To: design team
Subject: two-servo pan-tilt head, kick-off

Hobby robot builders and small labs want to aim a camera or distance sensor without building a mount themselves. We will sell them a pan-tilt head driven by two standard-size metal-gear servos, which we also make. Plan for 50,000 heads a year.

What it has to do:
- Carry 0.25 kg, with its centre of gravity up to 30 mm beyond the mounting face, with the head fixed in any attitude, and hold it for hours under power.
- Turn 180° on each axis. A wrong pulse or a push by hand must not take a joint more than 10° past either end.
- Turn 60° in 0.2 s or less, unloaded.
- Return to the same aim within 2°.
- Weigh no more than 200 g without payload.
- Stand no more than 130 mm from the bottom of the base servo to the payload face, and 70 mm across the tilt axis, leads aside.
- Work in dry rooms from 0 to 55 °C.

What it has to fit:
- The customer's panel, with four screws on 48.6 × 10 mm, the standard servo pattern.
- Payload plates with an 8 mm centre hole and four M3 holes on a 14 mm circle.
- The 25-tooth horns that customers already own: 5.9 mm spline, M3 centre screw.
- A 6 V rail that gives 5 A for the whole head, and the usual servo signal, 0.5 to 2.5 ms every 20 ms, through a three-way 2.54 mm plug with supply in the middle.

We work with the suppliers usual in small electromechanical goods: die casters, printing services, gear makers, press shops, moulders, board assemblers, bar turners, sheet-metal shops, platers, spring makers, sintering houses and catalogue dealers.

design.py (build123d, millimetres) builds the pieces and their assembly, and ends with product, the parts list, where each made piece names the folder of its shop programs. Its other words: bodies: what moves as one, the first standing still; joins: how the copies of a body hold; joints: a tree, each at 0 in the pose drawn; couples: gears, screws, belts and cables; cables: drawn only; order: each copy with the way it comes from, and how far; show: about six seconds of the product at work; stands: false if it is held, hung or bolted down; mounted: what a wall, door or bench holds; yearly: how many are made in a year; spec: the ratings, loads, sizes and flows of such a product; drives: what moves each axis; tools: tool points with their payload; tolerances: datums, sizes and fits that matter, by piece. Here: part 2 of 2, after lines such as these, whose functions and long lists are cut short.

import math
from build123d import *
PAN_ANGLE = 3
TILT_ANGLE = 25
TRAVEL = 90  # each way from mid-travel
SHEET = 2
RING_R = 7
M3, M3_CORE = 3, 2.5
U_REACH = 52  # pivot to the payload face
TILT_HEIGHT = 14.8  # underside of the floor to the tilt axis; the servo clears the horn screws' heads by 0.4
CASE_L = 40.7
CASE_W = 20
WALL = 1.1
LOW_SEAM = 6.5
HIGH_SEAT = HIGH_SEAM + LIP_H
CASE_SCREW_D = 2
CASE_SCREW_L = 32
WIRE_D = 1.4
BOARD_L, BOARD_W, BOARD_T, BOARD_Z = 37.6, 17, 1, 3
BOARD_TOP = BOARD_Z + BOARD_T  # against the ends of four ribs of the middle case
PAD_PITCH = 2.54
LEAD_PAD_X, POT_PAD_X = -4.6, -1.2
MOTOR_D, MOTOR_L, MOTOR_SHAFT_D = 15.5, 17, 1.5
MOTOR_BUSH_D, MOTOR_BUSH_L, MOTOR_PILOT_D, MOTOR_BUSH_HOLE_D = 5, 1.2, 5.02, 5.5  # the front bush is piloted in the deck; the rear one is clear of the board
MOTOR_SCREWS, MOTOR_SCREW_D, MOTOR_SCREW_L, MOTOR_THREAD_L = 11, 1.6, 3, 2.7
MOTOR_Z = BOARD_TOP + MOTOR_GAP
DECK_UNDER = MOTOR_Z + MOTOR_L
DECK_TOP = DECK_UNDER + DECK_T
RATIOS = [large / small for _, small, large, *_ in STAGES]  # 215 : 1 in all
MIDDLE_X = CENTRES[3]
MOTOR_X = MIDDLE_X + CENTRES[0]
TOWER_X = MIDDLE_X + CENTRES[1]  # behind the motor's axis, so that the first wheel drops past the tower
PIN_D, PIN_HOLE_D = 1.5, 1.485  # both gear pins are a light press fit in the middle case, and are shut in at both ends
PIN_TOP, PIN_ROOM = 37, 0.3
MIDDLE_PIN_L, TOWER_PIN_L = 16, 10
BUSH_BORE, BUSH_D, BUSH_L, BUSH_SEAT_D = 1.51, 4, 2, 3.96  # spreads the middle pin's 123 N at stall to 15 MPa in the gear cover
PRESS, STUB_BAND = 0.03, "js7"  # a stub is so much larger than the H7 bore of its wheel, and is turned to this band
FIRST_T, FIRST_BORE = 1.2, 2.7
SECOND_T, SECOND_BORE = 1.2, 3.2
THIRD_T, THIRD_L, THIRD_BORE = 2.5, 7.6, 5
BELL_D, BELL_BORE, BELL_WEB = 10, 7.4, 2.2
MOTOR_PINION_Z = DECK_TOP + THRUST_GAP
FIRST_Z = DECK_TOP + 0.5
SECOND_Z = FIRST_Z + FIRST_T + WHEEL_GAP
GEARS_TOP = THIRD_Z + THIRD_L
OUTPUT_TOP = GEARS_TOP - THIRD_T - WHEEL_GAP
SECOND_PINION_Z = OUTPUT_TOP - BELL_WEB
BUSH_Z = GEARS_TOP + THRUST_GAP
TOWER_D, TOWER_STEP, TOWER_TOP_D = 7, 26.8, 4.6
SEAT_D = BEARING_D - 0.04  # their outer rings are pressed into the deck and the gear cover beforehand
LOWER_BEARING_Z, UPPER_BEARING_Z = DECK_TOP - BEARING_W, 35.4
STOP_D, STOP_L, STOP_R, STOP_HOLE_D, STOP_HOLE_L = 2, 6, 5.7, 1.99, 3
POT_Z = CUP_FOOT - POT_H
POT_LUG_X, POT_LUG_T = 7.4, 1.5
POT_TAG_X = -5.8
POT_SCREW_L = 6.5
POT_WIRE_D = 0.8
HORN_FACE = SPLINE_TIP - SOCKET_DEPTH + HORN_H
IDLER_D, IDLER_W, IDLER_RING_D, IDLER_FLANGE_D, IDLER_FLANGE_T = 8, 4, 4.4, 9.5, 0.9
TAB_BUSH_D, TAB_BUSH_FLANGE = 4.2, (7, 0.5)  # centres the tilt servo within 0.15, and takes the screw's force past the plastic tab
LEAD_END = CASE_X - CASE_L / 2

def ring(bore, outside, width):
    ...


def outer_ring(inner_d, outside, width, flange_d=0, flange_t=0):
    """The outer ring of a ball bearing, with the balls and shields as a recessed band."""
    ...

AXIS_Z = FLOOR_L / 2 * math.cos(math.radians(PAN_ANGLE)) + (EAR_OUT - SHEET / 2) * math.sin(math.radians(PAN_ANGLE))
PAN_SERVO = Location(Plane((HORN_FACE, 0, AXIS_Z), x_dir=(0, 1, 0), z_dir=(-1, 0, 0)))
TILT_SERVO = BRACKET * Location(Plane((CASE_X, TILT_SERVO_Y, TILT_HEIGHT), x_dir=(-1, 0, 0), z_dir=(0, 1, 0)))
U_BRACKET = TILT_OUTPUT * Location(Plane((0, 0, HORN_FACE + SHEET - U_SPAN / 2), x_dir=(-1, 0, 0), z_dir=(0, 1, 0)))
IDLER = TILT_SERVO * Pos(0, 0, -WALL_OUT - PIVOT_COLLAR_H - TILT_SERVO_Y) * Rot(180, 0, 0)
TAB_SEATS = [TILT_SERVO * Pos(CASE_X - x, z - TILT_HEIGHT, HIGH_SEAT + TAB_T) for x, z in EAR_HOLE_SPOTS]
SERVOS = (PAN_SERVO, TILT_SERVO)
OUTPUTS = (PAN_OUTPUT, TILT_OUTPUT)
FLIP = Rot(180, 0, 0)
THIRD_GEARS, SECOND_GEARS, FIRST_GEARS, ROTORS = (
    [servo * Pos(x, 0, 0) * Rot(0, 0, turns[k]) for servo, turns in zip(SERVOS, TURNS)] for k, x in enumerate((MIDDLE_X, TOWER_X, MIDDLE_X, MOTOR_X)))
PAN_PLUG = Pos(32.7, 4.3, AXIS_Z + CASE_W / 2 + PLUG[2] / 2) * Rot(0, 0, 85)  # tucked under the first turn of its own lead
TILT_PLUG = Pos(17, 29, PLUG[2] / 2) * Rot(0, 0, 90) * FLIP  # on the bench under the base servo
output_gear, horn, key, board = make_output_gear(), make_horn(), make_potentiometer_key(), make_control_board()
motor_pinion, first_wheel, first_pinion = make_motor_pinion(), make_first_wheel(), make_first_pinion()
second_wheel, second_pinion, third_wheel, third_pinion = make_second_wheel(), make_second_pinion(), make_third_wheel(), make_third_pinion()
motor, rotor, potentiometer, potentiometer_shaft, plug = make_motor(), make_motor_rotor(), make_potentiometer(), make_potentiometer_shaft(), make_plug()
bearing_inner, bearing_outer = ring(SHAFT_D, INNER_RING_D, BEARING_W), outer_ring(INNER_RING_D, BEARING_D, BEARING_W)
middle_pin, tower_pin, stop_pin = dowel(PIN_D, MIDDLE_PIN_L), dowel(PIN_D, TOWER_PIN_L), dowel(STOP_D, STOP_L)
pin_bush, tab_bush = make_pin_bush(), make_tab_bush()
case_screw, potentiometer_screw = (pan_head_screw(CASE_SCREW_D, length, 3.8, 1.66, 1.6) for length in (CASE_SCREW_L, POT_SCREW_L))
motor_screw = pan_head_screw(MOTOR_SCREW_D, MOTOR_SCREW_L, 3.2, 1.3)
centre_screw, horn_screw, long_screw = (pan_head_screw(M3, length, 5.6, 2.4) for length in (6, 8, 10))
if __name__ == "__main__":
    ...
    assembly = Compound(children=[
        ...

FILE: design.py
        *[place * Pos(0, 0, BOARD_Z) * board for place in SERVOS],  # Control board
        *[place * Pos(MOTOR_X, 0, MOTOR_Z) * motor for place in SERVOS],  # Motor
        *[place * Pos(0, 0, MOTOR_Z) * rotor for place in ROTORS],  # Motor rotor
        *[place * Pos(MOTOR_X, s * MOTOR_SCREWS / 2, DECK_TOP) * motor_screw for place in SERVOS for s in (-1, 1)],  # Motor screw
        *[place * Pos(0, 0, MOTOR_PINION_Z) * motor_pinion for place in ROTORS],  # Motor pinion
        *[place * Pos(0, 0, FIRST_Z) * first_wheel for place in FIRST_GEARS],  # First wheel
        *[place * Pos(0, 0, FIRST_Z) * first_pinion for place in FIRST_GEARS],  # First pinion
        *[place * Pos(0, 0, SECOND_Z) * second_wheel for place in SECOND_GEARS],  # Second wheel
        *[place * Pos(0, 0, SECOND_PINION_Z) * second_pinion for place in SECOND_GEARS],  # Second pinion
        *[place * Pos(0, 0, GEARS_TOP) * FLIP * third_wheel for place in THIRD_GEARS],  # Third wheel
        *[place * Pos(0, 0, GEARS_TOP) * FLIP * third_pinion for place in THIRD_GEARS],  # Third pinion
        *[place * output_gear for place in OUTPUTS],  # Output gear
        *[place * Pos(MIDDLE_X, 0, PIN_TOP - MIDDLE_PIN_L) * middle_pin for place in SERVOS],  # Middle gear pin
        *[place * Pos(TOWER_X, 0, PIN_TOP - TOWER_PIN_L) * tower_pin for place in SERVOS],  # Tower gear pin
        *[place * Pos(MIDDLE_X, 0, BUSH_Z) * pin_bush for place in SERVOS],  # Pin bush
        *[place * Pos(-STOP_R, 0, OUTPUT_TOP - STOP_HOLE_L) * stop_pin for place in OUTPUTS],  # Stop pin
        *[place * Pos(0, 0, z) * bearing_inner for place in SERVOS for z in (LOWER_BEARING_Z, UPPER_BEARING_Z)],  # Bearing inner ring
        *[place * Pos(0, 0, z) * bearing_outer for place in SERVOS for z in (LOWER_BEARING_Z, UPPER_BEARING_Z)],  # Bearing outer ring
        *[place * potentiometer for place in SERVOS],  # Potentiometer
        *[place * potentiometer_shaft for place in OUTPUTS],  # Potentiometer shaft
        *[place * key for place in OUTPUTS],  # Potentiometer key
        *[place * Pos(POT_LUG_X, 0, POT_Z) * FLIP * potentiometer_screw for place in SERVOS],  # Potentiometer screw
        *[place * Pos(0, 0, HORN_FACE) * centre_screw for place in OUTPUTS],  # Centre screw
        *[place * Pos(0, s * RING_R, HORN_FACE + SHEET) * horn_screw for place in OUTPUTS for s in (-1, 1)],  # Horn screw
        *[place * tab_bush for place in TAB_SEATS],  # Tab bush
        *[place * Pos(0, 0, TAB_BUSH_FLANGE[1]) * long_screw for place in TAB_SEATS],  # Tab screw
        IDLER * ring(M3, IDLER_RING_D, IDLER_W),  # Idler inner ring-1
        IDLER * outer_ring(IDLER_RING_D, IDLER_D, IDLER_W, IDLER_FLANGE_D, IDLER_FLANGE_T),  # Idler outer ring-1
        IDLER * Pos(0, 0, IDLER_W) * horn_screw,  # Pivot screw-1
        *[place * plug for place in (PAN_PLUG, TILT_PLUG)],  # Plug
    ])


def spot(place, x=0, y=0, z=0):
    return [round(v, 3) for v in (place * Pos(x, y, z)).position]


def way(place, x=0, y=0, z=1):
    return [round(v, 5) for v in (place * Pos(x, y, z)).position - place.position]


CASE_BLACK, BRACKET_BLACK = "#303134 plastic", "#38393c anodised aluminium"
FIXED = ["Gear cover", "Middle case", "Bottom cover", "Grommet", "Control board", "Motor", "Middle gear pin", "Tower gear pin", "Pin bush", "Potentiometer",
         "Potentiometer screw"]
TURNING = ["Output gear", "Stop pin", "Potentiometer shaft", "Potentiometer key", "Horn", "Centre screw"]


def copies(n, *names):
    return [f"{name}-{n}" for name in names]


def several(n, name, count):
    """The copies of a piece that servo n has count of."""
    return [f"{name}-{count * (n - 1) + k}" for k in range(1, count + 1)]


def lower_bearing(n):
    return copies(2 * n - 1, "Bearing inner ring", "Bearing outer ring")


def upper_bearing(n):
    return copies(2 * n, "Bearing inner ring", "Bearing outer ring")


def fixed_side(n):
    return [*copies(n, *FIXED), *several(n, "Case screw", 4), *several(n, "Motor screw", 2), lower_bearing(n)[1], upper_bearing(n)[1]]


def output_side(n):
    return [*copies(n, *TURNING), *several(n, "Horn screw", 2), lower_bearing(n)[0], upper_bearing(n)[0]]


AXES = ((1, "pan", "base", PAN_SERVO), (2, "tilt", "pan link", TILT_SERVO))
TRAIN = (("third gear", MIDDLE_X, "Third wheel", "Third pinion"), ("second gear", TOWER_X, "Second wheel", "Second pinion"),
         ("first gear", MIDDLE_X, "First wheel", "First pinion"), ("rotor", MOTOR_X, "Motor rotor", "Motor pinion"))


def couples(n, axis):
    drive, wheel = axis, "Output gear"
    for (shaft, _, next_wheel, pinion), ratio in zip(TRAIN, reversed(RATIOS)):
        yield {"follows": f"{axis} {shaft}", "drive": drive, "ratio": -ratio, "between": copies(n, pinion, wheel)}
        drive, wheel = f"{axis} {shaft}", next_wheel


def servo_joins(n):
    pressed = [("Motor pinion", "Motor rotor"), ("First wheel", "First pinion"), ("Second wheel", "Second pinion"), ("Third wheel", "Third pinion"),
               ("Stop pin", "Output gear"), ("Middle gear pin", "Middle case"), ("Tower gear pin", "Middle case"), ("Pin bush", "Gear cover")]
    return [*([*copies(n, *pair), "press"] for pair in pressed), [lower_bearing(n)[1], f"Middle case-{n}", "press"],
            [upper_bearing(n)[1], f"Gear cover-{n}", "press"], [*copies(n, "Control board", "Motor"), "solder"]]


def put(names, direction=None, travel=30):
    return {"put": names, "from": direction, "travel": travel} if direction else {"put": names}


def servo_steps(n, axis, place):
    """Everything that is pressed is pressed on the bench, against a solid face; the gears then drop straight on to their pins."""
    top, bottom = way(place), way(place, z=-1)
    return [
        {"group": f"{axis} motor", "steps": [put(copies(n, "Motor", "Motor rotor")), put(copies(n, "Motor pinion"), top, 10)]},
        *({"group": f"{axis} {name.lower()} gear", "steps": [put(copies(n, f"{name} pinion")), put(copies(n, f"{name} wheel"), side, 10)]}
          for name, side in (("First", bottom), ("Second", bottom), ("Third", top))),
        {"group": f"{axis} output", "steps": [put(copies(n, "Output gear")), put(copies(n, "Stop pin"), top, 15)]},
        {"group": f"{axis} cover", "steps": [put(copies(n, "Gear cover")), put(upper_bearing(n), bottom, 15), put(copies(n, "Pin bush"), bottom, 15)]},
        {"group": f"{axis} sensor", "steps": [put(copies(n, "Potentiometer", "Potentiometer shaft")), put(copies(n, "Potentiometer key"), top, 10)]},
        {"group": f"{axis} servo", "steps": [
            put(copies(n, "Middle case")),
            put(lower_bearing(n), top, 15),
            put(copies(n, "Middle gear pin", "Tower gear pin"), top, 15),
            put([f"@{axis} sensor"], bottom),
            put(copies(n, "Potentiometer screw"), bottom),
            put([f"@{axis} motor"], bottom),
            put(several(n, "Motor screw", 2), top, 20),
            put(copies(n, "Grommet"), bottom, 10),
            put(copies(n, "Control board"), bottom, 10),
            put([f"@{axis} first gear"], top, 20),
            put([f"@{axis} second gear"], top, 15),
            # The key's tongue stands in the open, above the bearing, and is turned to lie along the case: the middle of the track.
            # The output gear goes over it with its stop pin toward the lead
            put([f"@{axis} output"], top, 20),
            put([f"@{axis} third gear"], top, 20),
            put([f"@{axis} cover"], top, 25),
            put(copies(n, "Bottom cover"), bottom, 15),
            put(several(n, "Case screw", 4), bottom, 35)]}]


def run(corners):
    """A cable's points and directions along (body, corner, radius); without a radius it sweeps through the corner.

    A corner on no body only aims the ends of a free span.
    """
    legs = [(b[1] - a[1]).normalized() for a, b in zip(corners, corners[1:])]
    stations = [(*corners[0][:2], legs[0])]
    for (body, corner, radius), before, after in zip(corners[1:], legs, legs[1:]):
        back = radius * math.tan(math.radians(before.get_angle(after)) / 2)
        rounded = [(body, corner - before * back, before), (body, corner + after * back, after)]
        stations += rounded if back > 0.3 else [(body, corner, (before + after).normalized())]
    stations.append((*corners[-1][:2], legs[-1]))
    return [[body, [round(v, 2) for v in point], [round(v, 3) for v in heading]] for body, point, heading in stations if body]


def lead(body, servo, outside, plug):
    """Pulse, supply and ground wire from the board through the grommet to the plug.

    outside: body, x, y, height over the pan axis, the way across the lead toward the pulse wire, and the corner's radius.
    """
    for k, colour in zip((1, 0, -1), (ORANGE, RED, BROWN)):
        inside = [(LEAD_PAD_X, -k * PAD_PITCH, BOARD_TOP), (LEAD_END + 2.6, -k * WIRE_D, LOW_SEAM)]
        corners = [(body, Vector(spot(servo, *p)), TIGHT) for p in inside]
        corners += [(on, Vector(x, y, AXIS_Z + z) + Vector(across) * k * WIRE_D, radius) for on, x, y, z, across, radius in outside]
        corners += [("base", Vector(spot(plug, x, -k * pitch)), TIGHT) for x, pitch in ((-7, WIRE_D), (-1.5, PAD_PITCH), (1.9, PAD_PITCH))]
        yield {"d": WIRE_D, "finish": colour, "through": run(corners)}


def potentiometer_wires(body, servo):
    """Three wires, which are drawn through the board as it goes in, and soldered from below."""
    for k, colour in zip((-1, 0, 1), ("black plastic", "#e8d020 plastic", RED)):
        path = [(POT_TAG_X, POT_Z), (POT_TAG_X, POT_Z - 2), (POT_PAD_X, BOARD_TOP + 2.5), (POT_PAD_X, BOARD_TOP)]
        yield {"d": POT_WIRE_D, "finish": colour, "through": run([(body, Vector(spot(servo, x, k * PAD_PITCH, z)), 3.1 * POT_WIRE_D) for x, z in path])}


ORANGE, RED, BROWN = "#f88d26 plastic", "#d92f22 plastic", "#7d3a33 plastic"
ALONG_X = (1, 0, 0)
TIGHT = 3.1 * WIRE_D
WRAP_Z, WRAP_NEAR, WRAP_FAR = CASE_W / 2 + 1.5, LEAD_END - 1.6, LEAD_END + CASE_L + 1.5
# The pan lead is wound twice round its own case for storage, and is unwound for use
PAN_LEAD = [("base", *corner, TIGHT) for corner in (
    (HORN_FACE - LOW_SEAM, -18.2, 0, (0, 0, 1)), (35.4, -13.2, 11.8, ALONG_X), (31.8, 4, 13.6, ALONG_X), (29.6, 18, 13.6, ALONG_X),
    (28.6, WRAP_FAR, WRAP_Z, ALONG_X), (28, WRAP_FAR, -WRAP_Z, ALONG_X), (27.6, WRAP_NEAR, -WRAP_Z, ALONG_X), (23.4, WRAP_NEAR, WRAP_Z, ALONG_X),
    (22.6, 6, WRAP_Z, ALONG_X), (22.4, WRAP_FAR, WRAP_Z, ALONG_X), (22.4, WRAP_FAR, -WRAP_Z, ALONG_X), (22.4, WRAP_NEAR - 1.7, -WRAP_Z, ALONG_X),
    (28.6, WRAP_NEAR - 1.7, WRAP_Z, ALONG_X))]
# The tilt lead leaves the pan link 3 mm outside the floor's edge and arches, with half a twist, in one free span of 66 mm to the back of the
# base servo. That covers the distance between its ends over the whole pan; the way round the case takes a little more, from the loose lead beyond
ARCH = [("pan link", -TILT_HEIGHT, 2, 32.2, (0.4, 0.9, -0.2), 4.6), ("pan link", 0, 4.9, 32.7, (-0.2, 1, 0), 0), (None, 5, 6.5, 33.6, (-0.5, 0.8, 1.3), 0),
        (None, 51, 17, 4, (1.3, -0.9, 0.1), 0), ("base", 47.9, 11.8, 0, (0, -1, 0), 0), ("base", 47, 20.6, -11.5, (0, -0.9, -0.5), 0)]
# Its spare length lies in a loop on the bench, under the servo
BENCH = WIRE_D / 2 - AXIS_Z
LOOP = [("base", x, y, BENCH, across, 5) for x, y, across in (
    (38, 23, (0.8, -0.6, 0)), (38, 7, (1, -1, 0)), (7, 7, (-1, -1, 0)), (7, 51, (-1, 1, 0)), (31, 51, (1, 1, 0)), (31, 13, (1, -1, 0)), (17, 13, (-1, -1, 0)))]

PAN_UP, TILT_OUT, TILT_IN = way(PAN_SERVO), way(TILT_SERVO), way(TILT_SERVO, z=-1)
MOTOR_NAME = "brushed DC motor 15.5 x 17, 6 V, 16100 rpm, stall 7 mN m at 2.2 A, knurled 1.5 mm shaft"
POT_NAME = "servo potentiometer 5 kOhm, carbon track, 220 deg"
BEARING_NAME = "ball bearing MR106, 6 x 10 x 2.5"
IDLER_NAME = "flanged ball bearing F693ZZ, 3 x 8 x 4"


def made(folder, material, finish, **more):
    return {"folder": folder, "material": material, "finish": finish, **more}


def hardened_pin(d, length):
    return {"bought": f"hardened dowel pin ISO 8734, {d} m6 x {length}, 60 HRC", "finish": "steel", "material": "bearing steel 100Cr6",
            "grams": round(0.0062 * d * d * length, 2)}


def tapped(d, pitch, start, end):
    return {"male": False, "d": d, "pitch": pitch, "from": start, "to": end}


def gear_centres(face, middle_seat, *seats):
    """Every mesh has one gear on the middle pin, so the other seats (x, z, d) are placed from that pin's, and from a face."""
    x, z, d = middle_seat
    return {"general": "ISO 2768-mK", "datums": [face, [round(x + d / 2, 3), 0, round(z, 2)]],
            "features": [{"at": [round(x, 2), 0, round(z, 2)], "d": d, "position": 0.12} for x, z, d in seats]}


def pressed_stub(length, wheel_bore):
    """A pinion's stub, whose grip carries the torque of its wheel."""
    return {"general": "ISO 2768-mK", "features": [{"at": [0, 0, length / 2], "d": round(wheel_bore + PRESS, 2), "size": STUB_BAND}]}


product = {
    "name": "Two-servo pan-tilt head",
    "yearly": 50000,
    "pieces": {
        "U bracket": made("u_bracket", "aluminium 5052-H32", BRACKET_BLACK),
        "Multipurpose bracket": made("multipurpose_bracket", "aluminium 5052-H32", BRACKET_BLACK),
        "Horn": made("horn", "aluminium 6061-T6", "aluminium"),
        "Gear cover": made("gear_cover", "PBT-GF30", CASE_BLACK),
        "Middle case": made("middle_case", "PBT-GF30", CASE_BLACK),
        "Bottom cover": made("bottom_cover", "PBT-GF30", CASE_BLACK),
        "Grommet": made("grommet", "rubber NBR", "black rubber"),
        "Control board": made("control_board", "FR4", "green plastic"),
        "Motor pinion": made("motor_pinion", "brass C360", "brass"),
        "First wheel": made("first_wheel", "brass C360", "brass"),
        "First pinion": made("first_pinion", "brass C360", "brass"),
        "Second wheel": made("second_wheel", "brass C360", "brass"),
        "Second pinion": made("second_pinion", "phosphor bronze", "bronze"),
        "Third wheel": made("third_wheel", "steel C45", "steel"),  # bright-drawn; this wheel and the bronze pinions carry too much at stall for brass
        "Third pinion": made("third_pinion", "phosphor bronze", "bronze"),
        "Output gear": made("output_gear", "brass C360", "brass"),
        "Potentiometer key": made("potentiometer_key", "PA6", "white plastic"),
        "Motor": {"bought": MOTOR_NAME, "finish": "zinc steel", "material": "steel", "grams": 10,
                  "threads": [tapped(MOTOR_SCREW_D, 0.35, [0, s * MOTOR_SCREWS / 2, MOTOR_L], [0, s * MOTOR_SCREWS / 2, MOTOR_L - MOTOR_THREAD_L]) for s in (-1, 1)]},
        "Motor rotor": {"bought": MOTOR_NAME, "finish": "copper", "material": "steel", "grams": 5},
        "Potentiometer": {"bought": POT_NAME, "finish": "black plastic", "material": "PBT", "grams": 0.9},
        "Potentiometer shaft": {"bought": POT_NAME, "finish": "black plastic", "material": "acetal", "grams": 0.3},
        "Bearing inner ring": {"bought": BEARING_NAME, "finish": "steel", "material": "bearing steel 100Cr6", "grams": 0.2},
        "Bearing outer ring": {"bought": BEARING_NAME, "finish": "steel", "material": "bearing steel 100Cr6", "grams": 0.4},
        "Idler inner ring": {"bought": IDLER_NAME, "finish": "steel", "material": "bearing steel 100Cr6", "grams": 0.25},
        "Idler outer ring": {"bought": IDLER_NAME, "finish": "steel", "material": "bearing steel 100Cr6", "grams": 0.7},
        "Pin bush": {"bought": "sintered bronze bush 1.5 x 4 x 2", "finish": "bronze", "material": "sintered bronze", "grams": 0.15},
        "Tab bush": {"bought": "flanged spacer bush for M3, 3.2 x 4.2 x 2.5, flange 7 x 0.5, nickel-plated", "finish": "nickel", "material": "brass", "grams": 0.25},
        "Plug": {"bought": "JR servo plug, 3 way, 2.54 mm, 3 A", "finish": "black plastic", "material": "PA6", "grams": 0.6},
        "Middle gear pin": hardened_pin(PIN_D, MIDDLE_PIN_L),
        "Tower gear pin": hardened_pin(PIN_D, TOWER_PIN_L),
        "Stop pin": hardened_pin(STOP_D, STOP_L),
        "Case screw": {"bought": f"TAPPING {CASE_SCREW_D}x{CASE_SCREW_L}"},
        "Potentiometer screw": {"bought": f"TAPPING {CASE_SCREW_D}x{POT_SCREW_L}"},
        "Motor screw": {"bought": f"ISO7045 M{MOTOR_SCREW_D}x{MOTOR_SCREW_L}"},
        "Centre screw": {"bought": "ISO7045 M3x6"},
        "Horn screw": {"bought": "ISO7045 M3x8"},  # two to a horn; its other two holes stay empty
        "Tab screw": {"bought": "ISO7045 M3x10 with thread lock patch"},
        "Pivot screw": {"bought": "ISO7045 M3x8 with thread lock patch"},
    },
    "bodies": {
        "base": [*fixed_side(1), "Plug-1", "Plug-2"],
        "pan link": [*output_side(1), "Multipurpose bracket-1", *fixed_side(2), *several(1, "Tab bush", 4), *several(1, "Tab screw", 4),
                     *copies(1, "Idler inner ring", "Pivot screw")],
        "tilt link": [*output_side(2), "U bracket-1", "Idler outer ring-1"],
        **{f"{axis} {shaft}": copies(n, wheel, pinion) for n, axis, _, _ in AXES for shaft, _, wheel, pinion in TRAIN},
    },
    "joins": [*servo_joins(1), *servo_joins(2), ["Idler outer ring-1", "U bracket-1", "press"], ["Plug-1", "Middle case-1", "rests"]],
    "joints": [
        {"name": "pan", "type": "hinge", "on": "base", "moves": "pan link", "at": spot(PAN_SERVO, z=UPPER_BEARING_Z), "axis": PAN_UP,
         "range": [-TRAVEL - PAN_ANGLE, TRAVEL - PAN_ANGLE]},
        {"name": "tilt", "type": "hinge", "on": "pan link", "moves": "tilt link", "at": spot(TILT_SERVO, z=UPPER_BEARING_Z), "axis": TILT_OUT,
         "range": [-TRAVEL + TILT_ANGLE, TRAVEL + TILT_ANGLE]},
        *({"name": f"{axis} {shaft}", "type": "hinge", "on": body, "moves": f"{axis} {shaft}", "at": spot(place, x, 0, FIRST_Z), "axis": way(place)}
          for _, axis, body, place in AXES for shaft, x, _, _ in TRAIN),
    ],
    # The gears and their pins run in silicone grease, which isn't drawn
    "couples": [couple for n, axis, _, _ in AXES for couple in couples(n, axis)],
    # At 6 V: 0.14 s for 60 deg, 1.08 N m at stall, a third of that for good
    "drives": [{"joint": axis, "by": copies(n, "Motor", "Motor rotor"), "rated": 0.36, "peak": 1.08, "speed": 430, "brake": False} for n, axis, _, _ in AXES],
    "tools": [{"on": "U bracket-1", "at": spot(U_BRACKET, z=U_REACH), "payload_kg": 0.25}],
    # Supply: one 6 V rail (4.8 to 7.2 V) from the user's source, 2 A a servo at stall (2.4 A at 7.2 V), on the red and brown wires of each
    # lead; the orange wire brings the pulse. On each board a 3.3 V regulator feeds the controller and the potentiometer (three wires), and a
    # 4 A H-bridge feeds the motor, whose tags are soldered into the board. The bridge's own cut-outs guard only against a short; the controller
    # guards the motor: it keeps commands inside the stops, and eases the drive from 115 C in the winding, which it reckons from the load and a
    # thermistor beside the can. It slows the motor by shorting it, so the source need take no current back.
    # Holding 0.36 N m takes 0.53 A and 1 W. There is no brake and no stop button.
    "cables": [*lead("base", PAN_SERVO, PAN_LEAD, PAN_PLUG), *lead("pan link", TILT_SERVO, ARCH + LOOP, TILT_PLUG),
               *(wire for _, _, body, place in AXES for wire in potentiometer_wires(body, place))],
    "order": [
        *(step for n, axis, _, place in AXES for step in servo_steps(n, axis, place)),
        {"group": "yoke", "steps": [put(["U bracket-1"]), put(["Idler inner ring-1", "Idler outer ring-1"], TILT_OUT, 10)]},
        put(["@pan servo"]),
        put(["Horn-1"], PAN_UP, 10),
        put(["Centre screw-1"], PAN_UP, 10),
        put(["Multipurpose bracket-1"], PAN_UP, 10),
        put(several(1, "Horn screw", 2), PAN_UP),
        put(["@tilt servo"], PAN_UP, 40),
        put(several(1, "Tab bush", 4), TILT_OUT, 10),
        put(several(1, "Tab screw", 4), TILT_OUT),
        put(["Horn-2"], TILT_OUT, 10),
        put(["@yoke"], way(U_BRACKET), 60),
        put(["Pivot screw-1"], TILT_IN, 15),
        put(["Centre screw-2", *several(2, "Horn screw", 2)], TILT_OUT, 15),
        put(["Plug-1"], [0, 0, 1], 30),
        put(["Plug-2"], [1, 0, 0], 40),
    ],
    "tolerances": {
        "Middle case": gear_centres([MIDDLE_X / 2, 6, DECK_TOP], (MIDDLE_X, DECK_UNDER + 0.5, PIN_HOLE_D), (0, DECK_UNDER, SEAT_D),
                                    (MOTOR_X, DECK_UNDER + 0.8, MOTOR_PILOT_D), (TOWER_X, TOWER_STEP + 1.5, PIN_HOLE_D)),
        "Gear cover": gear_centres([MIDDLE_X / 2, CASE_W / 2 - WALL, HIGH_SEAT], (MIDDLE_X, PIN_TOP - 0.5, BUSH_SEAT_D), (0, PIN_TOP, SEAT_D)),
        "First pinion": pressed_stub(FIRST_T, FIRST_BORE),
        "Second pinion": pressed_stub(BELL_WEB, SECOND_BORE),
        "Third pinion": pressed_stub(THIRD_T, THIRD_BORE),
    },
    "show": [{"move": {"tilt": 60}, "seconds": 1}, {"move": {"pan": -90}, "seconds": 1.2}, {"move": {"tilt": -55}, "seconds": 1.2},
             {"move": {"tilt": 105}, "seconds": 1.4}, {"move": {"pan": 0, "tilt": 0}, "seconds": 1.4}],
    "stands": False,
    "mounted": ["Gear cover-1"],  # the user screws the pan servo's tabs to a panel
    # The mass is an estimate: two servos of 55 g, the brackets, horns and screws
    "spec": {"grams": 165, "volts": 6, "celsius": [0, 55]},
}
